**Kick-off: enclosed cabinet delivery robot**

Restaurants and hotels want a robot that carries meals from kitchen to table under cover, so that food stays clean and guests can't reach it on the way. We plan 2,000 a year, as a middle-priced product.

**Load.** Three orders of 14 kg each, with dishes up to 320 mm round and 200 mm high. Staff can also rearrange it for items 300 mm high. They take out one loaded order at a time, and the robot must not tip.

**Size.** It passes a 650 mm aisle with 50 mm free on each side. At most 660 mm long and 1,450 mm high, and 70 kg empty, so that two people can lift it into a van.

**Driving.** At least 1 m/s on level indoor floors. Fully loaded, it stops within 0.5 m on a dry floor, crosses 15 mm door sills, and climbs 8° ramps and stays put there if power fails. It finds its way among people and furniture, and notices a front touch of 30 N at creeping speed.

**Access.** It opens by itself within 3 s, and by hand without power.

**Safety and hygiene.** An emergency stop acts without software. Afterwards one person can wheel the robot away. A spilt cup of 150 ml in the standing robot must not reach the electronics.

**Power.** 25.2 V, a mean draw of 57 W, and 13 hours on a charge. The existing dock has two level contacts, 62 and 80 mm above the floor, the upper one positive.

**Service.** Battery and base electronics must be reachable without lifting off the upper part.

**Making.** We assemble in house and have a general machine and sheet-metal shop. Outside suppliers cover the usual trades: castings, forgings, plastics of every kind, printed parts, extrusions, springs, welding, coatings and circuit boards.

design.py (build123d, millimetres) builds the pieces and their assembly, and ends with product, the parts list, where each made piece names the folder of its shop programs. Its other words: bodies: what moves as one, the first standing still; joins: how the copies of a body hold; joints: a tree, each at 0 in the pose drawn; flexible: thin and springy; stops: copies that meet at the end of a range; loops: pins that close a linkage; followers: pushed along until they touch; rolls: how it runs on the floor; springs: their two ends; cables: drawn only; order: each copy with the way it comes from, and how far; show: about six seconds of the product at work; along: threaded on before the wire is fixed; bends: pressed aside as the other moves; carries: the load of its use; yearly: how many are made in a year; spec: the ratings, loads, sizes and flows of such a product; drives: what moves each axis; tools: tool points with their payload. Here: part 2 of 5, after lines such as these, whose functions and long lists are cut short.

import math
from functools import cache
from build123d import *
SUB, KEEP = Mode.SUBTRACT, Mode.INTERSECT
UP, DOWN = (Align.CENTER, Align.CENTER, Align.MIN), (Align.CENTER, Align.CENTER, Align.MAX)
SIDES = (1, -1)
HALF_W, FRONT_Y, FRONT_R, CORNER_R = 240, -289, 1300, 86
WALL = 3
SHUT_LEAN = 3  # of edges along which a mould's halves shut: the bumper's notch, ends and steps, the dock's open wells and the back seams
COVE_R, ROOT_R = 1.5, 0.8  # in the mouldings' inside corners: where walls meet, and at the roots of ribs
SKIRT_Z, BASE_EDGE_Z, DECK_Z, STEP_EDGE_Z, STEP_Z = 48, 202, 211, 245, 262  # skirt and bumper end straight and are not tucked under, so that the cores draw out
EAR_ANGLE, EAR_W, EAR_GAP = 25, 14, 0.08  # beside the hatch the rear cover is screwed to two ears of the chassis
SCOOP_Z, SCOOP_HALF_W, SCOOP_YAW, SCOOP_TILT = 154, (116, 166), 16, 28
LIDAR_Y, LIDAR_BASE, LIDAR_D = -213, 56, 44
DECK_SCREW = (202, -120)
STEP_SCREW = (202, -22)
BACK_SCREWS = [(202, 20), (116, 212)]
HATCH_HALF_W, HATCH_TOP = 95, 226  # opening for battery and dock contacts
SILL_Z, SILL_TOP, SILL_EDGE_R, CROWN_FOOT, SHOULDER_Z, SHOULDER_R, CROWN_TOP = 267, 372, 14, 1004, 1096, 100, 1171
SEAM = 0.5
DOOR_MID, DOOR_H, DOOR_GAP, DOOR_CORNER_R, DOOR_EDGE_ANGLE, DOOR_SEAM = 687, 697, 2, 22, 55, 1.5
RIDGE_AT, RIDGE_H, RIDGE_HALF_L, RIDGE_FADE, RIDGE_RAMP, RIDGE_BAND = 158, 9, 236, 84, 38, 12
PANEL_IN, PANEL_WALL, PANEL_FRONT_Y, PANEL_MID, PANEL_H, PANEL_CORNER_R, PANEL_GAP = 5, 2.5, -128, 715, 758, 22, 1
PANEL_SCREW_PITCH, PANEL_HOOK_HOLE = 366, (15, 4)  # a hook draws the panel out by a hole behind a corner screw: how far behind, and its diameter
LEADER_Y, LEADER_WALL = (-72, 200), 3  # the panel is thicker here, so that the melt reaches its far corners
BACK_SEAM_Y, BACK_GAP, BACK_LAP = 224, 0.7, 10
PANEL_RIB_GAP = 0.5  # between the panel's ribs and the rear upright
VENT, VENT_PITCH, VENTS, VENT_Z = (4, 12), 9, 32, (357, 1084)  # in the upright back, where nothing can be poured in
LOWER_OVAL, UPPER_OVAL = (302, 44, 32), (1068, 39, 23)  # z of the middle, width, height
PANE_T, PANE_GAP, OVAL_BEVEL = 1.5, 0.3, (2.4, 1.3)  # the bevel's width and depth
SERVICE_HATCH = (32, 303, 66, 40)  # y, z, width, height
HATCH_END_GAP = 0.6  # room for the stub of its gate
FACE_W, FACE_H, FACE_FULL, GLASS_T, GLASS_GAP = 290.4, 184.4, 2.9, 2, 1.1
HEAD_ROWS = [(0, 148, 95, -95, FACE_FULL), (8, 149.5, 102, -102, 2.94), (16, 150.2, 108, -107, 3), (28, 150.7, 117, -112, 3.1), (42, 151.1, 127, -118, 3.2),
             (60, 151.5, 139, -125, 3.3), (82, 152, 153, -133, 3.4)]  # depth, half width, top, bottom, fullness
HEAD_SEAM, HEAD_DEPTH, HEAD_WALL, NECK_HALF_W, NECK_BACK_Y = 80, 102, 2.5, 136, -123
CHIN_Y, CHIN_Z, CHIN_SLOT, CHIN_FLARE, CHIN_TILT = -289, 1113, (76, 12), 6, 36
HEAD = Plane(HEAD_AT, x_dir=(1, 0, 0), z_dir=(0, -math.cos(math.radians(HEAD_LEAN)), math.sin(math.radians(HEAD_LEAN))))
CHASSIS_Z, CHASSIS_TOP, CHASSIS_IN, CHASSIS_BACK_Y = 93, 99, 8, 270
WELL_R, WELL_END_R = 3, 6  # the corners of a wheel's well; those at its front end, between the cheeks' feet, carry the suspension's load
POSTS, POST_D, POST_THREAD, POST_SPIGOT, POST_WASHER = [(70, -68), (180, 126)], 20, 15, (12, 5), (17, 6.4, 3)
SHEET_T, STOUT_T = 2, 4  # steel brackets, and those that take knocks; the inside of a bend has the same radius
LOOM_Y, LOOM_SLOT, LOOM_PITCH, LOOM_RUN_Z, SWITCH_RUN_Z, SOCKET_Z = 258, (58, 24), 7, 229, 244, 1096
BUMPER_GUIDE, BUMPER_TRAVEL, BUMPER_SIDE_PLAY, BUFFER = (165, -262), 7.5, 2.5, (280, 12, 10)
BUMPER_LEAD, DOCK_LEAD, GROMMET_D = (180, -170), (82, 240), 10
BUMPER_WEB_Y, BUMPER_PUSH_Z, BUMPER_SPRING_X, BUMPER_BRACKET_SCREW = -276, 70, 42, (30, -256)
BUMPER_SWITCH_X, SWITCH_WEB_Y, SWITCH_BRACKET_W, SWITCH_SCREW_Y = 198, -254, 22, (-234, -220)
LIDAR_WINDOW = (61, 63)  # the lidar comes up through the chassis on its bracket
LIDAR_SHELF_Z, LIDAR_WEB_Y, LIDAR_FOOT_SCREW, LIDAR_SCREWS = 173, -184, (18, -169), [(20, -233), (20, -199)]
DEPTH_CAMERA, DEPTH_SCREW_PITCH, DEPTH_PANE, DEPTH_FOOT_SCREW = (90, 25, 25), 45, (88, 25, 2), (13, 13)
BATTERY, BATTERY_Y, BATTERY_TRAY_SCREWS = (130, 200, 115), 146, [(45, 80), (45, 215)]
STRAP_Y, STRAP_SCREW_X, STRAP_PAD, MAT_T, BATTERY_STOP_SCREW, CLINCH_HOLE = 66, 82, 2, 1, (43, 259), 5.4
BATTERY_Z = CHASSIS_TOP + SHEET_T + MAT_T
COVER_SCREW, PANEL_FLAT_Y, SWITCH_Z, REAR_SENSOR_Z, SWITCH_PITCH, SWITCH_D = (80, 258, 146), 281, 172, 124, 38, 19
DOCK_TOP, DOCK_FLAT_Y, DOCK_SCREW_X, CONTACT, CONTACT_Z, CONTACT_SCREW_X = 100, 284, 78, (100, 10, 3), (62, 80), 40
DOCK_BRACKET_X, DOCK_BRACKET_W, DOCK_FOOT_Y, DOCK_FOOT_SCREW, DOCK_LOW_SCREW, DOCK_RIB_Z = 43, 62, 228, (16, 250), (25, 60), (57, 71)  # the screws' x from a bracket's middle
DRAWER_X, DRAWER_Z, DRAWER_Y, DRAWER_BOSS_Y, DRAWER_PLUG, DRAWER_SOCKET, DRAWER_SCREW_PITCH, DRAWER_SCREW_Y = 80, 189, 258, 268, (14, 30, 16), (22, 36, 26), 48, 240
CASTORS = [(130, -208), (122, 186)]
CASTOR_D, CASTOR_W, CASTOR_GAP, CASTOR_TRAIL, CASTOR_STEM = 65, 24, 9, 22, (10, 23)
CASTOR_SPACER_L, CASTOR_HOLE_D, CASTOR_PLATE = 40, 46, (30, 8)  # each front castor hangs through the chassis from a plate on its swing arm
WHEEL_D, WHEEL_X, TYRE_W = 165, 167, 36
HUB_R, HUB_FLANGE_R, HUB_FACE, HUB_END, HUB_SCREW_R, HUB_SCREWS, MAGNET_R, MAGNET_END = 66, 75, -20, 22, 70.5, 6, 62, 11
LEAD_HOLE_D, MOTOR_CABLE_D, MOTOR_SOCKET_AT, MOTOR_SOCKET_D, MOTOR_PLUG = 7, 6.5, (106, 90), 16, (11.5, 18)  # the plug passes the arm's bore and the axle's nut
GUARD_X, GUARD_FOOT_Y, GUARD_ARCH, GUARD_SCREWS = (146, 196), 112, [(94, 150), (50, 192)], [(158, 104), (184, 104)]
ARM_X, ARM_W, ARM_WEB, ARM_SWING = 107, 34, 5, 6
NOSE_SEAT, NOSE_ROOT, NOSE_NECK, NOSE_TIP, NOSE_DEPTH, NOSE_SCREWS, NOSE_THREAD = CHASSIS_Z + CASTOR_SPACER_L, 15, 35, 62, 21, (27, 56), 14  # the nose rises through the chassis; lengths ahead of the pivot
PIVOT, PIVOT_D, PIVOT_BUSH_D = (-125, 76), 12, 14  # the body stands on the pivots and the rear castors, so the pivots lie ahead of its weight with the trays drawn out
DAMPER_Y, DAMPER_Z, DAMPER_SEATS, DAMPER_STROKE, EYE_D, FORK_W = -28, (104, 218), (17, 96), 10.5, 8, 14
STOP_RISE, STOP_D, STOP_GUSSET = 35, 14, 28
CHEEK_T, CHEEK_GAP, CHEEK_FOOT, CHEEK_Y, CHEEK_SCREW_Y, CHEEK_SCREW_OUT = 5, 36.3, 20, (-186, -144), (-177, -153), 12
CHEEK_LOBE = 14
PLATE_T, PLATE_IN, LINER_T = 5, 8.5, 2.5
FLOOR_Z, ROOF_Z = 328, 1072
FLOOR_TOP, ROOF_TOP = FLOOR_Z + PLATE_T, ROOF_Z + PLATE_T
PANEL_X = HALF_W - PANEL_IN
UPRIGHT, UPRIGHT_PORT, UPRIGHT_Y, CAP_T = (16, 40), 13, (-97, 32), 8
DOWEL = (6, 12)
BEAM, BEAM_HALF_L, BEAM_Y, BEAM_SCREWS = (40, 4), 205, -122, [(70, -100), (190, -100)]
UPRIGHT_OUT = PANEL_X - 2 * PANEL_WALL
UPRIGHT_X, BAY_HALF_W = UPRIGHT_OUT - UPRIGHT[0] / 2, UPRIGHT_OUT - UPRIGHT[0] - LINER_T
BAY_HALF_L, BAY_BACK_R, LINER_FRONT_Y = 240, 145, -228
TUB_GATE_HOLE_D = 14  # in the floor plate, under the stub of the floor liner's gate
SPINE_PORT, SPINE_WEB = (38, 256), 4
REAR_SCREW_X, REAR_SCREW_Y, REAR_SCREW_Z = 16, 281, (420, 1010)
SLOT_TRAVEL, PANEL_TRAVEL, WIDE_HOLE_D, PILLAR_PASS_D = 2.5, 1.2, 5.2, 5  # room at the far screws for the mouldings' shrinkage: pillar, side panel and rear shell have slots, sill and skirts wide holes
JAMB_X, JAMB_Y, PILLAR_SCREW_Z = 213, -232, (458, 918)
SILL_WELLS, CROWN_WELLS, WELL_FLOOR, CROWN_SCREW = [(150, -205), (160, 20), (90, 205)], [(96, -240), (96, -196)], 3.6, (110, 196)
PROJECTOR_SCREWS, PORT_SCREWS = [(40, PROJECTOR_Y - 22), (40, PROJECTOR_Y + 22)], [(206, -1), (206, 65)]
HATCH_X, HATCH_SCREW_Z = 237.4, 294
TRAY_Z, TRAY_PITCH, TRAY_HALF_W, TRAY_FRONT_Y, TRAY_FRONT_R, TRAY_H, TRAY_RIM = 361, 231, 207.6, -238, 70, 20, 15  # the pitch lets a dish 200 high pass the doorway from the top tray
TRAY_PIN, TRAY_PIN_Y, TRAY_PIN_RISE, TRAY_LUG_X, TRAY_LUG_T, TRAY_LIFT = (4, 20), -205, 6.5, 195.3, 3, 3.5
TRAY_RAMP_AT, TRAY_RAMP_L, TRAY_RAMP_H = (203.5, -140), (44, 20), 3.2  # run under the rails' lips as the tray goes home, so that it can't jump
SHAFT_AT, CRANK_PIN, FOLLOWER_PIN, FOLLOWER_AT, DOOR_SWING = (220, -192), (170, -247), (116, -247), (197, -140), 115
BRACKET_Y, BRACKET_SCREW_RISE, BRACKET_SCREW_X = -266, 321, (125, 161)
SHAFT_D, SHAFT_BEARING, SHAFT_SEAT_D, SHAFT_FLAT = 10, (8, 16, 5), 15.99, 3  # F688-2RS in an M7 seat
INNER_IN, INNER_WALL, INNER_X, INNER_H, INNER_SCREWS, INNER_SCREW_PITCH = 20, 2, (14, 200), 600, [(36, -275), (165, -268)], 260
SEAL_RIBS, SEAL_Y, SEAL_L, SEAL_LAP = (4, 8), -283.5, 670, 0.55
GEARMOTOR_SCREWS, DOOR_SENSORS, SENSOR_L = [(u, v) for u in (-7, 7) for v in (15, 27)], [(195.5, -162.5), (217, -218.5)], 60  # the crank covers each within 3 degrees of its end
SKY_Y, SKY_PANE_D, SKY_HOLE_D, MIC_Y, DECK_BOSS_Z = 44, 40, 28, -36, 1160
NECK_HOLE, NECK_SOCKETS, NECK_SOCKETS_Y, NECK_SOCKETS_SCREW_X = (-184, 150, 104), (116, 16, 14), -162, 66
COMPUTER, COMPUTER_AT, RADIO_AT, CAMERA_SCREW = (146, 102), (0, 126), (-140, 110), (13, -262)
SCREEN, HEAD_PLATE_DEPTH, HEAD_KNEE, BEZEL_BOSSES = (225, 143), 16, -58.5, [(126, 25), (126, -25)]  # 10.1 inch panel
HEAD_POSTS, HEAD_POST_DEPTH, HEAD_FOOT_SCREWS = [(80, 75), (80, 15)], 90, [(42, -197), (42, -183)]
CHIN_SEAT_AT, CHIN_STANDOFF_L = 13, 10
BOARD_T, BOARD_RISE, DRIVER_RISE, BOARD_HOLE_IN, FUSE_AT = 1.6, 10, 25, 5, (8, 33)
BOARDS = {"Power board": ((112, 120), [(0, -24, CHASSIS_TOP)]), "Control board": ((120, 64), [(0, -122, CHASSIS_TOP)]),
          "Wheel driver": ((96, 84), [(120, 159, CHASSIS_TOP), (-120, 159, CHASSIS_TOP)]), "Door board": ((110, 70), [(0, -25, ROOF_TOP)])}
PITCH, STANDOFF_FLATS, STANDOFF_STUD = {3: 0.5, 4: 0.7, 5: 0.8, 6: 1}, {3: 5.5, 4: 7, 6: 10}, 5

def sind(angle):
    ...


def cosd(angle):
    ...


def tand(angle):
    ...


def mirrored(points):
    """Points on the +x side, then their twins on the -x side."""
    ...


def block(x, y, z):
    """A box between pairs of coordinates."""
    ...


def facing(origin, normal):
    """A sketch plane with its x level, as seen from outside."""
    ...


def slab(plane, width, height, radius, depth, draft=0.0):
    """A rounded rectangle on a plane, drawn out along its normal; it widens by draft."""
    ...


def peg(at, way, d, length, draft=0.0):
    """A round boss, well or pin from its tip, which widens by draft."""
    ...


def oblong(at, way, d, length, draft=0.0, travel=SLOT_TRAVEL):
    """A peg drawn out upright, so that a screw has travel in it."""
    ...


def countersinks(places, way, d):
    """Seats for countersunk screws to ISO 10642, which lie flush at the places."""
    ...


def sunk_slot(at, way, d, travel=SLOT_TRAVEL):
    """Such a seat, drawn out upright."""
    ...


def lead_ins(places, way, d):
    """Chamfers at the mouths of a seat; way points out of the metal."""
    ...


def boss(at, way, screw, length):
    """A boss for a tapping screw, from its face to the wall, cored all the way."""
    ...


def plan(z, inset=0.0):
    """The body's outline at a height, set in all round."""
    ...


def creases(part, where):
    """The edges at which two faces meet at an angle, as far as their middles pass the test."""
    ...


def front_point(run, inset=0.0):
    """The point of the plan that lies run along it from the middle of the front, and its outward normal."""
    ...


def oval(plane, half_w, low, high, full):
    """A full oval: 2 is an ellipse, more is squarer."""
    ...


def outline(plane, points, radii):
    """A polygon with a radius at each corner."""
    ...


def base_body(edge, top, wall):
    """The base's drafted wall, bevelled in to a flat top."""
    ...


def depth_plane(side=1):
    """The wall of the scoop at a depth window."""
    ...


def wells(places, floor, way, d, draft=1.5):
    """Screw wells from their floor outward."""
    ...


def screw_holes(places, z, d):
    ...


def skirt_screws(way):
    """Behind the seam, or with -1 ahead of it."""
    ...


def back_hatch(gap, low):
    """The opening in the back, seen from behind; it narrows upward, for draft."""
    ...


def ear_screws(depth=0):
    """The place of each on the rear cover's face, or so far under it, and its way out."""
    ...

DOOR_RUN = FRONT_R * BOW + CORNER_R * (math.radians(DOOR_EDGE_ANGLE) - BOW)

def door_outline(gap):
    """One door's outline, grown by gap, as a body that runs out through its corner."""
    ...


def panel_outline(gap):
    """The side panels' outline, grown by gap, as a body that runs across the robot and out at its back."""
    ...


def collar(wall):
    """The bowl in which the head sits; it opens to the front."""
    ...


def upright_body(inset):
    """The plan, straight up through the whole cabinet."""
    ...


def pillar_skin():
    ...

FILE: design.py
@cache
def pillar_room():
    with BuildPart() as p:
        add(upright_body(WALL))
        step = [(UPRIGHT_OUT, PANEL_FRONT_Y - PANEL_GAP - 2), (HALF_W + 4, PANEL_FRONT_Y - PANEL_GAP - 8.5), (HALF_W + 4, 400), (UPRIGHT_OUT, 400)]
        extrude(outline(Plane.XY, step, (2, 0, 0, 0)), 1400, dir=(0, 0, 1), mode=SUB)
        fillet(creases(p.part, lambda at: at.X > PANEL_X and abs(at.Z - DOOR_MID) < 100), COVE_R)
        jamb = [(JAMB_X, JAMB_Y - 0.8), (HALF_W - 2, JAMB_Y - 1.1), (HALF_W - 2, JAMB_Y + 1.1), (JAMB_X, JAMB_Y + 0.8)]
        extrude(outline(Plane.XY.offset(SILL_TOP + 6), jamb, ()), CROWN_FOOT - SILL_TOP - 12, dir=(0, 0, 1), mode=SUB)
        fillet(creases(p.part, lambda at: at.X > JAMB_X + 10 and abs(at.Y - JAMB_Y) < 3 and abs(at.Z - DOOR_MID) < 100), ROOT_R)
    return p.part


def pillar_keep():
    with BuildPart() as p:
        add(block((150, 300), (-300, UPRIGHT_Y[0] + 12), (SILL_TOP, CROWN_FOOT)))
        point, normal = front_point(DOOR_RUN + DOOR_GAP)
        with BuildSketch(facing(point + Vector(0, 0, DOOR_MID), normal).offset(-6)):
            with Locations((-100, 0)):
                Rectangle(200, 800)
        extrude(amount=100, mode=SUB)
        add(block((100, JAMB_X - 1), (-300, 0), (0, 1300)), mode=SUB)
    return p.part


def pillar_holes():
    """A hole and a slot for its own countersunk screws, and two holes for the side panel's to pass: the other pillar is this one upside down."""
    rows = zip((peg, oblong, peg, peg), (*PILLAR_SCREW_Z, PANEL_MID, SILL_TOP + CROWN_FOOT - PANEL_MID), (3.4, 3.4, PILLAR_PASS_D, PILLAR_PASS_D))
    return [shape((UPRIGHT_OUT - 1, UPRIGHT_Y[0], z), (1, 0, 0), d, 8) for shape, z, d in rows]


def make_pillar():
    with BuildPart() as p:
        add(pillar_skin())
        add(pillar_room(), mode=SUB)
        add(pillar_keep(), mode=KEEP)
        add(pillar_holes(), mode=SUB)
    return p.part


def behind_seam(offset):
    """All that lies behind the seam between side panels and rear shell; the seam leans, for draft."""
    y = lambda x: BACK_SEAM_Y + offset + (170 - x) * tand(SHUT_LEAN)
    with BuildPart() as p:
        extrude(outline(Plane.XY, [(400, y(400)), (400, 500), (-400, 500), (-400, y(400)), (0, y(0))], ()), 1400, dir=(0, 0, 1))
    return p.part


def panel_screws():
    return [(PANEL_X, UPRIGHT_Y[0], PANEL_MID + k * PANEL_SCREW_PITCH) for k in (-1, 0, 1)]


def joggled(inset, offset):
    """The panel's face, which steps in where it passes under the rear shell."""
    with BuildPart() as p:
        add(upright_body(inset))
        add(behind_seam(offset), mode=SUB)
        add(upright_body(inset + PANEL_WALL + 0.2))
    return p.part


@cache
def side_panel_skin():
    with BuildPart() as p:
        add(joggled(PANEL_IN, 0))
        low, middle, high = panel_screws()
        add([*countersinks([middle], (1, 0, 0), 3), *(sunk_slot(at, (1, 0, 0), 3, PANEL_TRAVEL) for at in (low, high))], mode=SUB)
    return p.part


@cache
def side_panel_room():
    with BuildPart() as p:
        add(joggled(PANEL_IN + PANEL_WALL, -PANEL_WALL))
        add(block((0, 300), LEADER_Y, (0, 1300)) - upright_body(PANEL_IN + LEADER_WALL), mode=SUB)
        add([peg((UPRIGHT_OUT, y, z), (1, 0, 0), 7.4, 4, 3) for _, y, z in panel_screws()[::2]], mode=SUB)
        for k in range(-2, 3):
            add(slab(facing((UPRIGHT_OUT + PANEL_RIB_GAP, -4, PANEL_MID + k * 150), (1, 0, 0)), 130, 1.4, 0.6, 4, 1), mode=SUB)
    return p.part


def side_panel_keep():
    with BuildPart() as p:
        add(panel_outline(0) & block((50, 400), (-300, 400), (0, 1300)))
        add(block((0, 400), (BACK_SEAM_Y + BACK_LAP, 500), (0, 1300)), mode=SUB)
    return p.part


def side_panel_holes():
    """A hole for the middle screw, and a slot and a hook's hole at each corner."""
    (behind, d), way = PANEL_HOOK_HOLE, (1, 0, 0)
    low, middle, high = [Vector(UPRIGHT_OUT - 1, y, z) for _, y, z in panel_screws()]
    return [peg(middle, way, 3.4, 8), *(oblong(at, way, 3.4, 8, 0, PANEL_TRAVEL) for at in (low, high)), *(peg(at + (0, behind, 0), way, d, 8) for at in (low, high))]


def make_side_panel():
    with BuildPart() as p:
        add(side_panel_skin())
        add(side_panel_room(), mode=SUB)
        add(side_panel_keep(), mode=KEEP)
        add(side_panel_holes(), mode=SUB)
    return p.part


def rear_screws():
    return [(x, REAR_SCREW_Y, z) for z in REAR_SCREW_Z for x in (-REAR_SCREW_X, REAR_SCREW_X)]


def at_rear_screws(depth, d, length, draft=0.0):
    """From so far under the screws' heads outward: round at the upper pair, on which the shell hangs, and oblong at the lower."""
    return [(peg if z > PANEL_MID else oblong)((x, y - depth, z), (0, 1, 0), d, length, draft) for x, y, z in rear_screws()]


@cache
def rear_shell_skin():
    with BuildPart() as p:
        add(upright_body(PANEL_IN))
        add(at_rear_screws(0, 8.5, 12, 2), mode=SUB)
    return p.part


@cache
def rear_shell_room():
    with BuildPart() as p:
        add(upright_body(PANEL_IN + PANEL_WALL))
        add(at_rear_screws(PANEL_WALL, 13, 8, 2), mode=SUB)
    return p.part


def rear_shell_keep():
    return block((-400, 400), (BACK_SEAM_Y + BACK_GAP, 400), (PANEL_MID - PANEL_H / 2, PANEL_MID + PANEL_H / 2))


def rear_shell_holes():
    """For its screws, and a row of slots at top and bottom for the computer's air."""
    slots = [facing(((k - (VENTS - 1) / 2) * VENT_PITCH, BACK_SEAM_Y, z), (0, 1, 0)) for z in VENT_Z for k in range(VENTS)]
    return at_rear_screws(5, 4.5, 8) + [slab(plane, *VENT, VENT[0] / 2 - 0.1, 70) for plane in slots]


def make_rear_shell():
    with BuildPart() as p:
        add(rear_shell_skin())
        add(rear_shell_room(), mode=SUB)
        add(rear_shell_keep(), mode=KEEP)
        add(rear_shell_holes(), mode=SUB)
    return p.part


# ================================================================ Doors
def door_section(z, inset):
    """A level cut: the face swells to a band, and falls from a crease to the outer edge. Toward top and bottom the crease bends outward and dies away."""
    ease = lambda t: t * t * (3 - 2 * t)
    fade = min(max(abs(z - DOOR_MID) - RIDGE_HALF_L, 0) / RIDGE_FADE, 1)
    crease = RIDGE_AT + 72 * (math.hypot(fade, 0.2) - 0.2) / (math.hypot(1, 0.2) - 0.2)
    high, band, end = RIDGE_H * (1 - ease(fade)), crease - RIDGE_BAND, DOOR_RUN + 14
    start = RIDGE_AT - RIDGE_BAND - RIDGE_RAMP + (crease - RIDGE_AT) * 0.2

    def at(run, rise):
        point, _ = front_point(run, inset + 0.5 - rise)
        return point + Vector(0, 0, z)

    def curve(runs, rise):
        return Edge.make_spline([at(run, rise(run)) for run in runs], parameters=list(range(len(runs))))

    steps = lambda a, b, n: [a + (b - a) * k / n for k in range(n + 1)]
    edges = [curve(steps(-25 - inset, start, 4), lambda run: 0),
             curve(steps(start, band, 8), lambda run: high * ease((run - start) / (band - start))),
             curve(steps(band, crease, 3), lambda run: high),
             curve(steps(crease, end, 8), lambda run: high * max((DOOR_RUN - run) / (DOOR_RUN - crease), 0) ** 2)]
    back = [edges[-1] @ 1, Vector(300 - inset, -150 + inset, z), Vector(-25 - inset, -150 + inset, z), edges[0] @ 0]
    return Face(Wire(edges + [Edge.make_line(a, b) for a, b in zip(back, back[1:])]))


@cache
def door_body(inset):
    reach = DOOR_H / 2 + 24 + inset
    with BuildPart() as p:
        loft([door_section(DOOR_MID + reach * k / 24, inset) for k in range(-24, 25)])
    return p.part


def door_bosses():
    """Where the brackets and the inner panel are screwed on: the bosses' faces."""
    return [(x, BRACKET_Y, DOOR_MID + end * BRACKET_SCREW_RISE) for end in SIDES for x in BRACKET_SCREW_X] + inner_screws()


def inner_screws():
    return [(x, y, DOOR_MID + k * INNER_SCREW_PITCH) for k in (-1, 0, 1) for x, y in INNER_SCREWS]


@cache
def door_room():
    with BuildPart() as p:
        add(door_body(WALL))
        add([boss(at, (0, -1, 0), 3.5, 24) for at in door_bosses()], mode=SUB)
        for x in SEAL_RIBS:
            add(slab(facing((x, SEAL_Y + 4, DOOR_MID), (0, -1, 0)), 1.4, SEAL_L, 0.6, 9, 0.5), mode=SUB)
        for end in SIDES:
            add(slab(facing((95, -275, DOOR_MID + end * (BRACKET_SCREW_RISE - 8)), (0, -1, 0)), 160, 1.5, 0.7, 14, 0.5), mode=SUB)
    return p.part


def make_door_skin():
    with BuildPart() as p:
        add(door_body(0))
        add(door_room(), mode=SUB)
        add(door_outline(0), mode=KEEP)
    return p.part


# ================================================================ Head
def head_body(wall):
    """Sections parallel to the face; the head flares backward, so that its top lies level and its chin slopes back under the face."""
    rows = [(max(t, wall * 1.8), w - wall * 1.05, top - wall * 1.2, low + wall * 1.2, full) for t, w, top, low, full in HEAD_ROWS]
    if wall:
        rows[0] = (rows[0][0], rows[0][1] + 1.2, rows[0][2] + 4.2, rows[0][3] - 3.6, FACE_FULL)
        rows[-1] = (rows[-1][0] + 2, *rows[-1][1:])
        del rows[1]
    with BuildPart() as p:
        loft([oval(Plane.XY.offset(-t), w, low, top, full) for t, w, top, low, full in rows])
    return p.part


def below_head():
    """The crown under the head, with a gap, in the head's frame."""
    with BuildPart() as p:
        add(block((-400, 400), (-420, 100), (900, CROWN_TOP - 8)))
        add(collar(-1.5), mode=SUB)
    return HEAD.to_local_coords(p.part)


@cache
def bezel_skin():
    with BuildPart() as p:
        add(head_body(0))
        extrude(oval(Plane.XY.offset(-GLASS_T), FACE_W / 2 + GLASS_GAP, -FACE_H / 2 - GLASS_GAP, FACE_H / 2 + GLASS_GAP, FACE_FULL), 5, dir=(0, 0, 1), mode=SUB)
        fillet(creases(p.part, lambda at: abs(at.Z + GLASS_T) < 0.01), ROOT_R)
    return p.part


@cache
def bezel_room():
    with BuildPart() as p:
        add(head_body(HEAD_WALL))
        fillet(p.edges().sort_by(Axis.Z)[-1], COVE_R)
        add([boss((x, y, -HEAD_PLATE_DEPTH), (0, 0, 1), 3.5, 13) for x, y in mirrored(BEZEL_BOSSES)], mode=SUB)
    return p.part


def bezel_trim():
    with BuildPart() as p:
        add(block((-400, 400), (-400, 400), (-400, -HEAD_SEAM + SEAM / 2)))
        add(below_head())
    return p.part


def chin_opening():
    """The slot through which the third depth camera sees the floor from 0.5 m ahead; its ends and its lower side flare."""
    at, (w, h) = HEAD.to_local_coords(Vector(0, CHIN_Y, CHIN_Z)), CHIN_SLOT
    mouth = Plane(at, x_dir=(1, 0, 0), z_dir=(0, -1, 0))
    with BuildPart() as p:
        for rise, flare, draft in ((-11, 0, 0), (-2, 0, 0.2), (5, CHIN_FLARE, 0.4), (80, CHIN_FLARE, 2)):
            with BuildSketch(mouth.offset(rise)), Locations((0, -flare / 2)):
                RectangleRounded(w + 1.4 * flare + draft, h + flare + draft, 4 + flare / 2)
        loft(ruled=True)
    return p.part


def screen_opening():
    return slab(Plane.XY.offset(-8), SCREEN[0] + 1, SCREEN[1] + 1, 3, 9)


def make_head_bezel():
    with BuildPart() as p:
        add(bezel_skin())
        add(bezel_room(), mode=SUB)
        add(bezel_trim(), mode=SUB)
        add([screen_opening(), chin_opening()], mode=SUB)
    return p.part


def head_back_body(wall):
    """A shallow dish with a round edge, and the neck that drops from it."""
    _, w, top, low, full = HEAD_ROWS[-1]
    deep = HEAD_DEPTH - HEAD_SEAM
    rows = [(HEAD_SEAM - 3 - wall + (deep + 3) * sind(a), wall + 0.4 * a / 15 + (22 - wall) * (1 - cosd(a))) for a in range(0, 76, 15)]
    with BuildPart() as p:
        loft([oval(Plane.XY.offset(-t), w - cut, low + cut, top - 0.9 - cut, full) for t, cut in rows])
        half, back = NECK_HALF_W - wall, NECK_BACK_Y - wall
        points = [(half + 6, -330), (half, back), (-half, back), (-half - 6, -330)]
        neck = extrude(outline(Plane.XY.offset(1060 - wall), points, (0, 50 - wall, 50 - wall, 0)), 150, dir=(0, 0, 1), mode=Mode.PRIVATE)
        add(HEAD.to_local_coords(neck) & block((-300, 300), (-300, 300), (-300, -HEAD_SEAM - 6 + wall)))
        if not wall:
            fillet(creases(p.part, lambda at: -HEAD_DEPTH < at.Z < 7 - HEAD_DEPTH and abs(at.Y) < 70), COVE_R)
    return p.part


@cache
def head_back_skin():
    with BuildPart() as p:
        add(head_back_body(0))
        add(wells(mirrored(HEAD_POSTS), -HEAD_POST_DEPTH - HEAD_WALL, -1, 8.5), mode=SUB)
    return p.part


@cache
def head_back_room():
    with BuildPart() as p:
        add(head_back_body(HEAD_WALL))
        add(wells(mirrored(HEAD_POSTS), -HEAD_POST_DEPTH, -1, 13), mode=SUB)
        fillet([e for e in p.edges(Select.NEW) if e.center().Z < -HEAD_POST_DEPTH - 1], COVE_R)
    return p.part


def head_back_trim():
    return block((-400, 400), (-400, 400), (-HEAD_SEAM - SEAM / 2, 400))


def head_back_holes():
    return screw_holes(mirrored(HEAD_POSTS), -HEAD_POST_DEPTH, 4.5)


def make_head_back():
    with BuildPart() as p:
        add(head_back_skin())
        add(head_back_room(), mode=SUB)
        add(head_back_trim(), mode=SUB)
        add(below_head(), mode=SUB)
        add(head_back_holes(), mode=SUB)
    return p.part


def make_face_glass():
    with BuildPart() as p:
        extrude(oval(Plane.XY, FACE_W / 2, -FACE_H / 2, FACE_H / 2, FACE_FULL), GLASS_T, dir=(0, 0, -1))
    return p.part


PANES = {"Lower pane": (*LOWER_OVAL[1:], LOWER_OVAL[2] / 2 - 0.5, PANE_T), "Upper pane": (*UPPER_OVAL[1:], UPPER_OVAL[2] / 2 - 0.5, PANE_T),
         "Depth pane": (*DEPTH_PANE[:2], 4, DEPTH_PANE[2]), "Chin pane": (*DEPTH_PANE[:2], 4, DEPTH_PANE[2])}


def make_sky_pane():
    with BuildPart() as p:
        Cylinder(SKY_PANE_D / 2, PANE_T, align=UP)
    return p.part


def make_pane(width, height, radius, thickness):
    with BuildPart() as p:
        with BuildSketch():
            RectangleRounded(width, height, radius)
        extrude(amount=thickness)
    return p.part


def head_bracket_line():
    """The middle of the sheet, in y and z: behind the screen, down past the chin camera, and along the roof."""
    top, knee = (HEAD.from_local_coords((0, v, -HEAD_PLATE_DEPTH - STOUT_T / 2)) for v in (HEAD_POSTS[0][1] + 10, HEAD_KNEE))
    z = ROOF_TOP + STOUT_T / 2
    return [(top.Y, top.Z), (knee.Y, knee.Z), (knee.Y + (knee.Z - z) * tand(CHIN_TILT), z), (HEAD_FOOT_SCREWS[1][1] + 8, z)]


def chin_seat():
    """Where the chin camera's standoffs stand on the head bracket; they bring its lenses close behind the slot."""
    y, z = head_bracket_line()[1]
    return facing((0, y + CHIN_SEAT_AT * sind(CHIN_TILT), z - CHIN_SEAT_AT * cosd(CHIN_TILT)), (0, -cosd(CHIN_TILT), -sind(CHIN_TILT))).offset(STOUT_T / 2)


def camera_screws(seat, t=SHEET_T):
    return [seat.from_local_coords((side * DEPTH_SCREW_PITCH / 2, 0, -t)) for side in SIDES]


def camera_holes(seat, t=SHEET_T):
    """Two for a depth camera's screws, and one for its plug."""
    return [peg(at - seat.z_dir, seat.z_dir, d, t + 2) for at, d in [*((at, 3.4) for at in camera_screws(seat, t)), (seat.offset(-t).origin, 12)]]

def make_head_bracket():
    with BuildPart() as p:
        extrude(strip(Plane.YZ, head_bracket_line(), STOUT_T), BEZEL_BOSSES[0][0] + 8, both=True)
        half = [(52, -200), (52, HEAD_KNEE + 12), (134, -34), (134, 34), (90, HEAD_POSTS[0][1] + 10)]
        extrude(outline(HEAD, [*half, *[(-x, y) for x, y in half[::-1]]], (0, 6, 8, 8, 6, 6, 8, 8, 6, 0)), 200, dir=-HEAD.z_dir, mode=KEEP)
        add(slab(Plane(HEAD.location * Pos(0, 18, -22)), 110, 84, 12, 10), mode=SUB)
        add([peg(HEAD.from_local_coords((x, y, -22)), HEAD.z_dir, d, 10) for places, d in ((BEZEL_BOSSES, 4.2), (HEAD_POSTS, 4)) for x, y in mirrored(places)], mode=SUB)
        add(camera_holes(chin_seat(), STOUT_T), mode=SUB)
        add(screw_holes(mirrored(HEAD_FOOT_SCREWS), ROOF_TOP + 2, 4), mode=SUB)
    return p.part


# ================================================================ Small mouldings
@cache
def door_inner_body(wall):
    """A dish that opens toward the skin."""
    left, right = INNER_X
    with BuildPart() as p:
        add(slab(facing(((left + right) / 2, -225, DOOR_MID), (0, -1, 0)), right - left - 2 * wall, INNER_H - 2 * wall, 16 - wall, 80 + wall, 2))
        add(upright_body(INNER_IN - wall), mode=SUB)
        fillet(creases(p.part, lambda at: at.Y > -290), 4 - wall)
        add([peg((x, y + INNER_WALL - wall, z), (0, 1, 0), 8.5 + 2 * wall, 30, 2) for x, y, z in inner_screws()], mode=SUB)
        if wall:
            fillet(p.edges(Select.NEW), ROOT_R)
    return p.part


def door_inner_trim():
    with BuildPart() as p:
        add(block((-100, 350), (-400, -150), (300, 1100)))
        add(upright_body(WALL + 1), mode=SUB)
    return p.part


def door_inner_holes():
    return [peg((x, y - 2, z), (0, 1, 0), 4, 6) for x, y, z in inner_screws()]


def make_door_inner():
    with BuildPart() as p:
        add(door_inner_body(0))
        add(door_inner_body(INNER_WALL), mode=SUB)
        add(door_inner_trim(), mode=SUB)
        add(door_inner_holes(), mode=SUB)
    return p.part


def seal_section():
    """A foot between the skin's two ribs, and a lip that is pressed back by the other door's."""
    left, right = SEAL_RIBS[0] + 0.7, SEAL_RIBS[1] - 0.7
    y = SEAL_Y + 4
    return outline(Plane.XY.offset(DOOR_MID - SEAL_L / 2), [(left, y - 5), (right, y - 5), (right, y + 1.6), (-SEAL_LAP, y + 1.6), (-SEAL_LAP, y + 0.4), (left, y + 0.4)], ())


def make_door_seal():
    with BuildPart() as p:
        extrude(seal_section(), SEAL_L, dir=(0, 0, 1))
    return p.part


def switch_places():
    return [(k * SWITCH_PITCH, PANEL_FLAT_Y, SWITCH_Z) for k in (-1, 0, 1)]


def panel_places():
    """Key, button and socket; below them the push switch, between the two rear sensors."""
    return switch_places() + [(0, PANEL_FLAT_Y, REAR_SENSOR_Z)] + rear_sensor_places()


def drawer_screws(x, y):
    return mirrored([(x, y, DRAWER_Z + way * DRAWER_SCREW_PITCH / 2) for way in SIDES])


def rear_sensor_places():
    return mirrored([(SWITCH_PITCH, PANEL_FLAT_Y, REAR_SENSOR_Z)])


def cover_screws():
    return mirrored([COVER_SCREW])


def battery_cover_body(wall):
    with BuildPart() as p:
        add(base_body(STEP_EDGE_Z, STEP_Z, wall))
        add(slab(facing((0, PANEL_FLAT_Y - wall, (SWITCH_Z + REAR_SENSOR_Z) / 2), (0, 1, 0)), 116 + 2 * wall, SWITCH_Z - REAR_SENSOR_Z + 34 + 2 * wall, 14 + wall, 20, 5), mode=SUB)
        add([peg((x, y + WALL - wall, z), (0, 1, 0), 9 + 1.6 * wall, 40, 1.5) for x, y, z in cover_screws()], mode=SUB)
        recess = creases(p.part, lambda at: at.Y > COVER_SCREW[1] + 10 and DOCK_TOP < at.Z < HATCH_TOP)
        fillet([e for e in recess if (abs((e @ 0.5).Y - PANEL_FLAT_Y + wall) < 0.01) != bool(wall)], COVE_R)
    return p.part


def battery_cover_room():
    with BuildPart() as p:
        add(battery_cover_body(WALL))
        add([boss(at, (0, 1, 0), 2.9, 14) for at in drawer_screws(DRAWER_X, DRAWER_BOSS_Y)], mode=SUB)
    return p.part


def battery_cover_outline():
    return back_hatch(SEAM, DOCK_TOP + SEAM)


def battery_cover_holes():
    return [peg((x, y - 5, z), (0, 1, 0), SWITCH_D + 0.3, 8) for x, y, z in panel_places()] + [peg((x, y - 2, z), (0, 1, 0), 4.5, 7) for x, y, z in cover_screws()]


def make_battery_cover():
    with BuildPart() as p:
        add(battery_cover_body(0))
        add(battery_cover_room(), mode=SUB)
        add(battery_cover_outline(), mode=KEEP)
        add(battery_cover_holes(), mode=SUB)
    return p.part


def dock_screws():
    return mirrored([(DOCK_SCREW_X, CHASSIS_BACK_Y, (CHASSIS_Z + CHASSIS_TOP) / 2)])


def dock_low_screws():
    return mirrored([(DOCK_BRACKET_X + DOCK_LOW_SCREW[0], CHASSIS_BACK_Y, DOCK_LOW_SCREW[1])])


def dock_foot_screws():
    return mirrored([(DOCK_BRACKET_X + u, y) for u, y in mirrored([DOCK_FOOT_SCREW])])


def contact_screws():
    return [(side * CONTACT_SCREW_X, DOCK_FLAT_Y - WALL, z) for z in CONTACT_Z for side in SIDES]


def dock_carrier_body(wall):
    with BuildPart() as p:
        add(base_body(STEP_EDGE_Z, STEP_Z, wall))
        add(slab(facing((0, DOCK_FLAT_Y - wall, sum(CONTACT_Z) / 2), (0, 1, 0)), CONTACT[0] + 8 + 2 * wall, 33 + 2 * wall, 4 + wall, 20, 3), mode=SUB)
        add([slab(facing((x, y + WALL - wall, z + 6), (0, 1, 0)), 7.4 + 1.5 * wall, 19.4 + 1.5 * wall, 3.5 + 0.75 * wall, 30, SHUT_LEAN) for x, y, z in dock_screws()], mode=SUB)
        add([peg((x, y + WALL - wall, z), (0, 1, 0), 7.4 + 1.5 * wall, 30, 1.5) for x, y, z in dock_low_screws()], mode=SUB)
    return p.part


def dock_carrier_room():
    """Ribs behind the contacts bear on the two brackets."""
    with BuildPart() as p:
        add(dock_carrier_body(WALL))
        add([slab(facing((0, CHASSIS_BACK_Y, z), (0, 1, 0)), CONTACT[0], 1.6, 0.7, DOCK_FLAT_Y - CHASSIS_BACK_Y - WALL + 0.5, 0.5) for z in DOCK_RIB_Z], mode=SUB)
    return p.part


def dock_carrier_outline():
    """The foot of the opening in the back; its edges are drafted."""
    side = lambda z: HATCH_HALF_W - SEAM + (HATCH_TOP - z) * tand(1)
    points = [(-side(SKIRT_Z), SKIRT_Z), (side(SKIRT_Z), SKIRT_Z), (side(DOCK_TOP), DOCK_TOP), (-side(DOCK_TOP), DOCK_TOP)]
    with BuildPart() as p:
        with BuildSketch(Plane.XZ.offset(-DOCK_FLAT_Y - 8)):
            Polygon(*points, align=None)
        extrude(amount=60, taper=1)
    return p.part


def dock_carrier_holes():
    """For the screws, and a window behind each contact, where its lug is screwed straight onto the brass."""
    windows = [slab(facing((side * 2, DOCK_FLAT_Y - 5, z), (0, 1, 0)), 13, 7.4, 3.6, 7) for side, z in zip(SIDES, CONTACT_Z[::-1])]
    return [peg((x, y - 2, z), (0, 1, 0), 3.4, 7) for x, y, z in dock_screws() + dock_low_screws() + contact_screws()] + windows


def make_dock_carrier():
    with BuildPart() as p:
        add(dock_carrier_body(0))
        add(dock_carrier_room(), mode=SUB)
        add(dock_carrier_outline(), mode=KEEP)
        add(dock_carrier_holes(), mode=SUB)
    return p.part


def make_dock_contact():
    with BuildPart() as p:
        with BuildSketch():
            RectangleRounded(*CONTACT[:2], 2)
            with Locations((0, 0), *mirrored([(CONTACT_SCREW_X, 0)])):
                Circle(1.5, mode=SUB)
        extrude(amount=CONTACT[2])
    return p.part


def hatch_screw():
    return (HATCH_X + PANE_T, SERVICE_HATCH[0], HATCH_SCREW_Z)


def make_service_hatch():
    """Its face looks along +z; a finger slot above, a screw on a boss below."""
    _, z, w, h = SERVICE_HATCH
    screw = (0, HATCH_SCREW_Z - z, PANE_T)
    with BuildPart() as p:
        add(make_pane(w - 2 * HATCH_END_GAP, h - 2 * PANE_GAP, 9 - PANE_GAP, PANE_T))
        add(peg((*screw[:2], -3), (0, 0, 1), 7, 3.5, 2))
        with BuildSketch(Plane.XY.offset(-4)):
            with Locations((0, h / 2 - 7)):
                SlotOverall(13, 4)
            with Locations(screw[:2]):
                Circle(1.7)
        extrude(amount=8, mode=SUB)
        add(countersinks([screw], (0, 0, 1), 3), mode=SUB)
    return p.part


def tray_plan(z, inset):
    w, back = TRAY_HALF_W - inset, BAY_HALF_L - 0.8 - inset
    return outline(Plane.XY.offset(z), [(w, TRAY_FRONT_Y + inset), (w, back), (-w, back), (-w, TRAY_FRONT_Y + inset)], [r - inset for r in (TRAY_FRONT_R, BAY_BACK_R, BAY_BACK_R, TRAY_FRONT_R)])


def tray_dish(wall, top):
    """The outside of the dish, or with a wall its inside."""
    low = 3 + wall
    with BuildPart() as p:
        loft([tray_plan(z, TRAY_RIM + wall + (TRAY_H - z) * tand(12)) for z in (low, top)], ruled=True)
        fillet(p.edges().group_by(Axis.Z)[0], 6 - wall)
    return p.part


def tray_skin():
    """Dish, rim, the ribs under its floor, and a lug on each side for the catch and the stop."""
    with BuildPart() as p:
        add(tray_dish(0, TRAY_H + 2))
        extrude(tray_plan(TRAY_H - WALL, 0), 5, dir=(0, 0, 1))
        fillet(p.faces().filter_by(Plane.XY).sort_by(Axis.Z)[1].inner_wires()[0].edges(), COVE_R)
        with BuildSketch():
            for k in range(-6, 5):
                with Locations((0, k * 30 + 10)):
                    Rectangle(350 - max(k - 2, 0) * 8, 2)
            Rectangle(2, 410)
        extrude(amount=4)
        foot = TRAY_PIN_RISE + TRAY_PIN[0] / 2 - TRAY_LIFT
        add([slab(Plane((side * (TRAY_LUG_X - 6), 0, foot)), 12, TRAY_LUG_T, 1.2, TRAY_H - foot, 0.5) for side in SIDES])
    return p.part


def make_tray():
    with BuildPart() as p:
        add(tray_skin())
        add(tray_dish(WALL, TRAY_H + 5), mode=SUB)
        add(block((-300, 300), (-300, 300), (TRAY_H, 60)), mode=SUB)
        fillet(p.faces().sort_by(Axis.Z)[-1].inner_wires()[0].edges(), COVE_R + WALL)
        for at in mirrored([TRAY_RAMP_AT]):
            for z, width, length in zip((TRAY_H, TRAY_H + TRAY_RAMP_H), (2.2, 2), TRAY_RAMP_L):
                with BuildSketch(Plane((*at, z))):
                    Rectangle(width, length)
            loft(ruled=True)
    return p.part


# ================================================================ Plates and brackets
def strip(plane, line, t, bend=1):
    """The section of a bent sheet about its middle line; each bend has an inside radius of so many thicknesses."""
    ways = [(Vector(b) - Vector(a)).normalized() for a, b in zip(line, line[1:])]
    points, radii = [], []
    for side in SIDES:
        row = []
        for at, a, b in zip(line, ways[:1] + ways, ways + ways[-1:]):
            across = Vector(-a.Y - b.Y, a.X + b.X) / (1 + a.dot(b))
            turn = a.cross(b).Z * side
            row.append((tuple(Vector(at) + across * (side * t / 2))[:2], 0 if abs(turn) < 1e-9 else bend * t if turn > 0 else (bend + 1) * t))
        points += [point for point, _ in row[::side]]
        radii += [r for _, r in row[::side]]
    return outline(plane, points, radii)


def tapped(at, way, d, depth):
    """A blind tapped hole: the thread, three pitches of drilled hole, and the drill's point."""
    core, end = (d - PITCH[d]) / 2, depth + 3 * PITCH[d]
    section = outline(Plane.XZ, [(0, 0), (d / 2, 0), (d / 2, depth), (core, depth), (core, end), (0, end + core * tand(31))], ())
    return Plane(at, z_dir=way).location * Solid.revolve(section, 360, Axis.Z)


def round_holes(table):
    """Through holes in the open sketch, from rows of (places, diameter)."""
    for places, d in table:
        with Locations(*[place[:2] for place in places]):
            Circle(d / 2, mode=SUB)


def corners(centre, width, depth):
    return [(centre[0] + u * width / 2, centre[1] + v * depth / 2) for u in SIDES for v in SIDES]


def board_holes(name):
    width, depth = BOARDS[name][0]
    return corners((0, 0), width - 2 * BOARD_HOLE_IN, depth - 2 * BOARD_HOLE_IN)


def board_rise(name):
    """The wheel drivers stand above the rear castors' stems."""
    return DRIVER_RISE if name == "Wheel driver" else BOARD_RISE


def board_posts(level, rises=(BOARD_RISE, DRIVER_RISE)):
    return [(x + u, y + v) for name, (_, places) in BOARDS.items() for x, y, z in places if z == level and board_rise(name) in rises for u, v in board_holes(name)]


def guard_screws():
    return mirrored([(x, way * y) for way in SIDES for x, y in GUARD_SCREWS])


def cheek_screws():
    return mirrored([(ARM_X + way * (CHEEK_GAP / 2 + CHEEK_T + CHEEK_SCREW_OUT), y) for way in SIDES for y in CHEEK_SCREW_Y])


def switch_bracket_screws():
    return mirrored([(BUMPER_SWITCH_X, y) for y in SWITCH_SCREW_Y])


def nose_screws():
    return mirrored([(ARM_X, PIVOT[0] - reach) for reach in NOSE_SCREWS])


def depth_seat(side=1):
    """Where a lower depth camera's back lies on its bracket."""
    return depth_plane(side).offset(-WALL - DEPTH_PANE[2] - DEPTH_CAMERA[2])


def depth_bracket_place(side=1):
    at = depth_seat(side).origin
    return Location((at.X, at.Y, CHASSIS_TOP), (0, 0, side * SCOOP_YAW))


def depth_bracket_screws():
    return [tuple((depth_bracket_place(side) * Pos(u, v)).position)[:2] for side in SIDES for u, v in mirrored([DEPTH_FOOT_SCREW])]


def make_chassis():
    """A well on each side passes the wheel, its brake, the axle's nut and cable, the cheeks' lobes and the arm's nose."""
    inner, outer = WHEEL_X + HUB_FACE - 7, WHEEL_X + HUB_END + 5
    front, back = PIVOT[0] - CHEEK_LOBE - 2, PIVOT[0] + CHEEK_LOBE + 3
    end = PIVOT[0] - NOSE_NECK - 6
    lobes = [(29, front), (17, front), (17, end)]
    well = [(outer, 92), (outer, -92), (ARM_X + 29, -92), *((ARM_X + u, y) for u, y in lobes), *((ARM_X - u, y) for u, y in lobes[::-1]),
            (ARM_X - 29, back), (ARM_X - 18, back), (ARM_X - 18, -22), (52, -22), (52, 22), (64, 22), (64, 52), (inner, 52), (inner, 92)]
    with BuildPart() as p:
        with BuildSketch(Plane.XY.offset(CHASSIS_Z)):
            add(plan(0, CHASSIS_IN))
            with Locations((0, CHASSIS_BACK_Y + 50)):
                Rectangle(400, 100, mode=SUB)
            with Locations(*[Location((at.X, at.Y), -side * EAR_ANGLE) for side, (at, _) in zip(SIDES, ear_screws(WALL + EAR_GAP))]):
                RectangleRounded(EAR_W, 16, 2, align=(Align.CENTER, Align.MAX))
            for side in SIDES:
                add(outline(Plane.XY, [(side * x, y) for x, y in well], [WELL_END_R if y == end else WELL_R for _, y in well]), mode=SUB)
            with Locations((0, BATTERY_Y)):
                RectangleRounded(100, 110, 12, mode=SUB)
            with Locations((0, LIDAR_Y + 1)):
                RectangleRounded(*LIDAR_WINDOW, 3, mode=SUB)
            round_holes([(mirrored(POSTS), POST_SPIGOT[0] + 0.2), (mirrored([MOTOR_SOCKET_AT]), MOTOR_SOCKET_D + 0.3), (cheek_screws(), 6), (mirrored(CASTORS[:1]), CASTOR_HOLE_D),
                         (mirrored(CASTORS[1:]), CASTOR_STEM[0] + 0.5), (mirrored([BUMPER_LEAD, DOCK_LEAD]), GROMMET_D), (mirrored([BUMPER_GUIDE]), 5),
                         (mirrored([DECK_SCREW, STEP_SCREW, *BACK_SCREWS]), 4.5), (board_posts(CHASSIS_TOP) + mirrored(BATTERY_TRAY_SCREWS), 3),
                         (mirrored([BUMPER_BRACKET_SCREW, LIDAR_FOOT_SCREW, (STRAP_SCREW_X, STRAP_Y), BATTERY_STOP_SCREW]) + depth_bracket_screws() + guard_screws(), 4),
                         (skirt_screws(1) + skirt_screws(-1) + switch_bracket_screws() + dock_foot_screws(), 4)])
        extrude(amount=CHASSIS_TOP - CHASSIS_Z)
        add([tapped(at, (0, -1, 0), 3, 8) for at in dock_screws()] + [tapped(at, -way, 3, 9) for at, way in ear_screws(WALL + EAR_GAP)], mode=SUB)
    return p.part


def frame_screws():
    """Two into each end of each upright and of the spine."""
    return mirrored([(UPRIGHT_X, y + way * UPRIGHT_PORT) for y in UPRIGHT_Y for way in SIDES] + [SPINE_PORT])


def dowel_places():
    """One into each end of each upright."""
    return mirrored([(UPRIGHT_X, y) for y in UPRIGHT_Y])


def make_floor_plate():
    with BuildPart() as p:
        with BuildSketch(Plane.XY.offset(FLOOR_Z)):
            add(plan(0, PLATE_IN))
            with Locations((0, LOOM_Y)):
                RectangleRounded(*LOOM_SLOT, 8, mode=SUB)
            round_holes([(mirrored([*POSTS, *BEAM_SCREWS, FOLLOWER_AT]) + frame_screws(), 6.6), (mirrored([SHAFT_AT]), SHAFT_SEAT_D), (dowel_places(), DOWEL[0]),
                         (mirrored(SILL_WELLS + PROJECTOR_SCREWS) + PORT_SCREWS, 4), ([(0, 0)], TUB_GATE_HOLE_D)])
        extrude(amount=PLATE_T)
        add(countersinks([(x, y, FLOOR_TOP) for x, y in mirrored(POSTS + BEAM_SCREWS)], (0, 0, 1), 6), mode=SUB)
        add(countersinks([(x, y, FLOOR_Z) for x, y in mirrored([FOLLOWER_AT])], (0, 0, -1), 6), mode=SUB)
        add(lead_ins([(x, y, FLOOR_TOP) for x, y in mirrored([SHAFT_AT])], (0, 0, 1), SHAFT_SEAT_D), mode=SUB)
    return p.part


def beam_section():
    leg, t = BEAM
    points = [(0, 0), (leg, 0), (leg, -t), (t, -t), (t, -leg), (0, -leg)]
    return outline(Plane.YZ, [(BEAM_Y + y, FLOOR_Z + z) for y, z in points], (0, 0, 0, 4, 0, 0))


def make_floor_beam():
    """An angle under the floor, which carries the front uprights in to the front posts."""
    with BuildPart() as p:
        extrude(beam_section(), BEAM_HALF_L, both=True)
        add(screw_holes(mirrored(BEAM_SCREWS), FLOOR_Z, 6.6), mode=SUB)
    return p.part


def gearmotor_screws():
    return mirrored([(SHAFT_AT[0] + u, SHAFT_AT[1] + v) for u, v in GEARMOTOR_SCREWS])


def computer_posts():
    return corners(COMPUTER_AT, COMPUTER[0] - 10, COMPUTER[1] - 10)


def radio_screws():
    return [(RADIO_AT[0], RADIO_AT[1] + way * 36) for way in SIDES]


def neck_socket_screws():
    return mirrored([(NECK_SOCKETS_SCREW_X, NECK_SOCKETS_Y)])


def make_roof_plate():
    with BuildPart() as p:
        with BuildSketch(Plane.XY.offset(ROOF_Z)):
            add(plan(0, PLATE_IN))
            with Locations((0, 300)):
                Rectangle(600, 300, mode=SUB)
            add(plan(0, PLATE_IN + PANEL_WALL))
            with Locations((0, FRONT_Y)):
                RectangleRounded(70, 36, 6, mode=SUB)
            with Locations((0, LOOM_Y)):
                RectangleRounded(*LOOM_SLOT, 8, mode=SUB)
            with Locations(*mirrored([(128, -45)])):
                RectangleRounded(110, 170, 20, mode=SUB)
            with Locations((0, 120)):
                RectangleRounded(104, 160, 20, mode=SUB)
            round_holes([(frame_screws() + mirrored([FOLLOWER_AT]) + [(0, CAMERA_SCREW[1])], 6.6), (mirrored([SHAFT_AT]), SHAFT_SEAT_D), (mirrored(DOOR_SENSORS), 8.4), (mirrored(HEAD_FOOT_SCREWS), 4.5),
                         (mirrored([*CROWN_WELLS, CROWN_SCREW]), 4), (dowel_places(), DOWEL[0]), (mirrored([CAMERA_SCREW]), 3.4),
                         (board_posts(ROOF_TOP) + computer_posts() + radio_screws() + gearmotor_screws() + neck_socket_screws(), 3)])
        extrude(amount=PLATE_T)
        add(countersinks([(x, y, ROOF_TOP) for x, y in mirrored([FOLLOWER_AT])], (0, 0, 1), 6), mode=SUB)
        add(lead_ins([(x, y, ROOF_Z) for x, y in mirrored([SHAFT_AT])], (0, 0, -1), SHAFT_SEAT_D), mode=SUB)
    return p.part


def make_cheek(way):
    """One wall of a suspension; its inner face is at x = 0, its foot points away from the arm, and its lobe drops through the chassis to the pivot."""
    (front, back), (y, z), top, r = CHEEK_Y, PIVOT, DAMPER_Z[1], CHEEK_LOBE
    foot, root = CHASSIS_TOP + CHEEK_T / 2, CHASSIS_TOP + 2 * CHEEK_T + 3
    web = [(y + r, z - r), (y - r, z - r), (y - r, root), (front, root), (front, root + 5), (DAMPER_Y - 8, top + r), (DAMPER_Y + r, top + r), (DAMPER_Y + r, top - r), (y + r, root + 12)]
    with BuildPart() as p:
        extrude(outline(Plane.YZ, web, (r - 1, r - 1, 2, 0, 8, 14, 13, 14, 20)), CHEEK_T, dir=(way, 0, 0))
        extrude(strip(Plane.XZ.offset(-front), [(way * CHEEK_T / 2, root), (way * CHEEK_T / 2, foot), (way * (CHEEK_T + CHEEK_FOOT), foot)], CHEEK_T), back - front, dir=(0, 1, 0))
        add([peg((-6, *at), (1, 0, 0), d, 12) for at, d in ((PIVOT, PIVOT_D), ((DAMPER_Y, top), EYE_D), ((y, z + STOP_RISE), EYE_D))], mode=SUB)
        add(screw_holes([(way * (CHEEK_T + CHEEK_SCREW_OUT), v) for v in CHEEK_SCREW_Y], CHASSIS_TOP + 2, 6.6), mode=SUB)
    return p.part


def make_wheel_guard():
    """An arch over the tyre, which keeps what it throws off the boards; its middle is at x = 0."""
    foot = CHASSIS_TOP + SHEET_T / 2
    back = [*GUARD_ARCH[::-1], (GUARD_ARCH[0][0], foot), (GUARD_FOOT_Y, foot)]
    with BuildPart() as p:
        extrude(strip(Plane.YZ, [*[(-y, z) for y, z in back[::-1]], *back], SHEET_T), (GUARD_X[1] - GUARD_X[0]) / 2, both=True)
        add(screw_holes([(x - sum(GUARD_X) / 2, y) for x, y in guard_screws() if x > 0], CHASSIS_TOP, 4.5), mode=SUB)
    return p.part


def make_lidar_bracket():
    half = SHEET_T / 2
    line = [(LIDAR_Y - LIDAR_BASE / 2, LIDAR_SHELF_Z - half), (LIDAR_WEB_Y, LIDAR_SHELF_Z - half), (LIDAR_WEB_Y, CHASSIS_Z - half), (LIDAR_FOOT_SCREW[1] + 9, CHASSIS_Z - half)]
    with BuildPart() as p:
        extrude(strip(Plane.YZ, line, SHEET_T), LIDAR_BASE / 2, both=True)
        add(screw_holes(mirrored(LIDAR_SCREWS), LIDAR_SHELF_Z, 3.4) + screw_holes(mirrored([LIDAR_FOOT_SCREW]), CHASSIS_Z, 4.5), mode=SUB)
    return p.part


def make_depth_bracket():
    """It stands on z = 0, under the middle of the camera's back."""
    half = SHEET_T / 2
    seat = facing((0, 0, depth_seat().origin.Z - CHASSIS_TOP), (0, -cosd(SCOOP_TILT), sind(SCOOP_TILT)))
    top, knee = (tuple(seat.from_local_coords((0, v, -half)))[1:] for v in (11, -22))
    with BuildPart() as p:
        extrude(strip(Plane.YZ, [top, knee, (knee[0], half), (DEPTH_FOOT_SCREW[1] + 8, half)], SHEET_T), 28, both=True)
        chamfer(p.edges().filter_by(Axis.Z).group_by(Axis.Y)[-1], 10)
        add(camera_holes(seat), mode=SUB)
        add(screw_holes(mirrored([DEPTH_FOOT_SCREW]), 0, 4.5), mode=SUB)
    return p.part


def make_bumper_bracket():
    half = STOUT_T / 2
    line = [(BUMPER_BRACKET_SCREW[1] + 9, CHASSIS_Z - half), (BUMPER_WEB_Y + half, CHASSIS_Z - half), (BUMPER_WEB_Y + half, BUMPER_PUSH_Z - 11)]
    with BuildPart() as p:
        extrude(strip(Plane.YZ, line, STOUT_T), BUMPER_SPRING_X + 10, both=True)
        add([peg((side * BUMPER_SPRING_X, BUMPER_WEB_Y - 2, BUMPER_PUSH_Z), (0, 1, 0), 4, 8) for side in SIDES], mode=SUB)
        add(screw_holes(mirrored([BUMPER_BRACKET_SCREW]), CHASSIS_Z - half, 4.5), mode=SUB)
    return p.part


def make_switch_bracket():
    """It holds a bumper switch behind a corner; its middle is at x = 0."""
    half = STOUT_T / 2
    line = [(SWITCH_SCREW_Y[1] + 7, CHASSIS_Z - half), (SWITCH_WEB_Y + half, CHASSIS_Z - half), (SWITCH_WEB_Y + half, BUMPER_PUSH_Z - 11)]
    with BuildPart() as p:
        extrude(strip(Plane.YZ, line, STOUT_T), SWITCH_BRACKET_W / 2, both=True)
        add(peg((0, SWITCH_WEB_Y - 2, BUMPER_PUSH_Z), (0, 1, 0), 8.4, 8), mode=SUB)
        add(screw_holes([(0, y) for y in SWITCH_SCREW_Y], CHASSIS_Z - half, 4.5), mode=SUB)
    return p.part


def make_dock_bracket():
    """It backs the contacts, level with the chassis' edge; its middle is at x = 0, and it is tapped on both sides, so that it serves left and right."""
    half = STOUT_T / 2
    line = [(DOCK_FOOT_Y, CHASSIS_Z - half), (CHASSIS_BACK_Y - half, CHASSIS_Z - half), (CHASSIS_BACK_Y - half, DOCK_RIB_Z[0] - 5)]
    with BuildPart() as p:
        extrude(strip(Plane.YZ, line, STOUT_T), DOCK_BRACKET_W / 2, both=True)
        add([peg((x, CHASSIS_BACK_Y + 2, z), (0, -1, 0), 3, 8) for x, z in mirrored([DOCK_LOW_SCREW])], mode=SUB)
        add(screw_holes(mirrored([DOCK_FOOT_SCREW]), CHASSIS_Z - half, 4.5), mode=SUB)
    return p.part


def make_castor_plate():
    """From the arm's nose out to a front castor; on the -x side it is turned over."""
    (width, t), (x, y) = CASTOR_PLATE, CASTORS[0]
    with BuildPart() as p:
        with BuildSketch():
            with BuildLine():
                FilletPolyline((ARM_X, PIVOT[0] - NOSE_SCREWS[0]), (ARM_X, y + 32), (x, y), radius=width)
                offset(amount=width / 2)
            make_face()
            with Locations((ARM_X, PIVOT[0] - NOSE_SCREWS[0] + 8)):
                Rectangle(2 * width, width, align=(Align.CENTER, Align.MIN), mode=SUB)
            round_holes([(nose_screws()[:2], 6.6), ([(x, y)], CASTOR_STEM[0] + 0.5)])
        extrude(amount=t)
    return p.part

def make_battery_tray():
    """A channel, with a lip at the front; at the back two ears for the battery cover, and two uprights for its sockets."""
    half, w, front = SHEET_T / 2, BATTERY[0] / 2 + 2 + SHEET_T / 2, BATTERY_Y - BATTERY[1] / 2
    floor, (x, y, z) = CHASSIS_TOP + half, COVER_SCREW
    with BuildPart() as p:
        extrude(strip(Plane.XZ.offset(-front - 6), [(-w, z + 12), (-w, floor), (w, floor), (w, z + 12)], SHEET_T), y - 10 - front - 6, dir=(0, 1, 0))
        extrude(strip(Plane.YZ, [(front + 10, floor), (front - 0.4 - half, floor), (front - 0.4 - half, floor + 16)], SHEET_T), w - 12, both=True)
        for side in SIDES:
            extrude(strip(Plane.XY.offset(z - 12), [(side * w, y - 14), (side * w, y - half), (side * (x + 8), y - half)], SHEET_T), 24, dir=(0, 0, 1))
            add(block(sorted((side * (w - half), side * (w + half))), (DRAWER_SCREW_Y - 14, y - 10), (z, DRAWER_Z + DRAWER_SCREW_PITCH / 2 + 6)))
        add([peg((u - 4, v, level), (1, 0, 0), 3, 8) for u, v, level in drawer_screws(w, DRAWER_SCREW_Y)], mode=SUB)
        add([peg((u, v - 4, z), (0, 1, 0), CLINCH_HOLE, 6) for u, v, _ in cover_screws()], mode=SUB)
        add(screw_holes(mirrored(BATTERY_TRAY_SCREWS), CHASSIS_TOP, 3.4), mode=SUB)
        add(countersinks([(u, v, CHASSIS_TOP + SHEET_T) for u, v in mirrored(BATTERY_TRAY_SCREWS)], (0, 0, 1), 3), mode=SUB)
    return p.part


def make_battery_strap():
    half = SHEET_T / 2
    w, top, foot = BATTERY[0] / 2 + 2.5 + 3 * half, BATTERY_Z + BATTERY[2] + STRAP_PAD + half, CHASSIS_TOP + half
    right = [(w, top), (w, foot), (STRAP_SCREW_X + 8, foot)]
    with BuildPart() as p:
        extrude(strip(Plane.XZ.offset(-STRAP_Y), [*[(-x, z) for x, z in right[::-1]], *right], SHEET_T), 12, both=True)
        add(screw_holes(mirrored([(STRAP_SCREW_X, STRAP_Y)]), CHASSIS_TOP, 4.5), mode=SUB)
    return p.part


def make_battery_stop():
    """Behind the battery, where the hatch reaches it."""
    y, foot = BATTERY_Y + BATTERY[1] / 2 + STRAP_PAD + SHEET_T / 2, CHASSIS_TOP + SHEET_T / 2
    with BuildPart() as p:
        extrude(strip(Plane.YZ, [(y, foot + 29), (y, foot), (BATTERY_STOP_SCREW[1] + 8, foot)], SHEET_T), 56, both=True)
        add(screw_holes(mirrored([BATTERY_STOP_SCREW]), CHASSIS_TOP, 4.5), mode=SUB)
    return p.part


def make_post():
    """Its spigot finds the chassis as the cabinet comes down."""
    length, (d, reach) = FLOOR_Z - CHASSIS_TOP, POST_SPIGOT
    with BuildPart() as p:
        Cylinder(POST_D / 2, length, align=UP)
        chamfer(p.edges().filter_by(GeomType.CIRCLE), 0.5)
        Cylinder(d / 2, reach, align=DOWN)
        chamfer(p.edges().sort_by(Axis.Z)[0], 1)
        add([tapped((0, 0, -reach), (0, 0, 1), 6, POST_THREAD), tapped((0, 0, length), (0, 0, -1), 6, POST_THREAD)], mode=SUB)
    return p.part
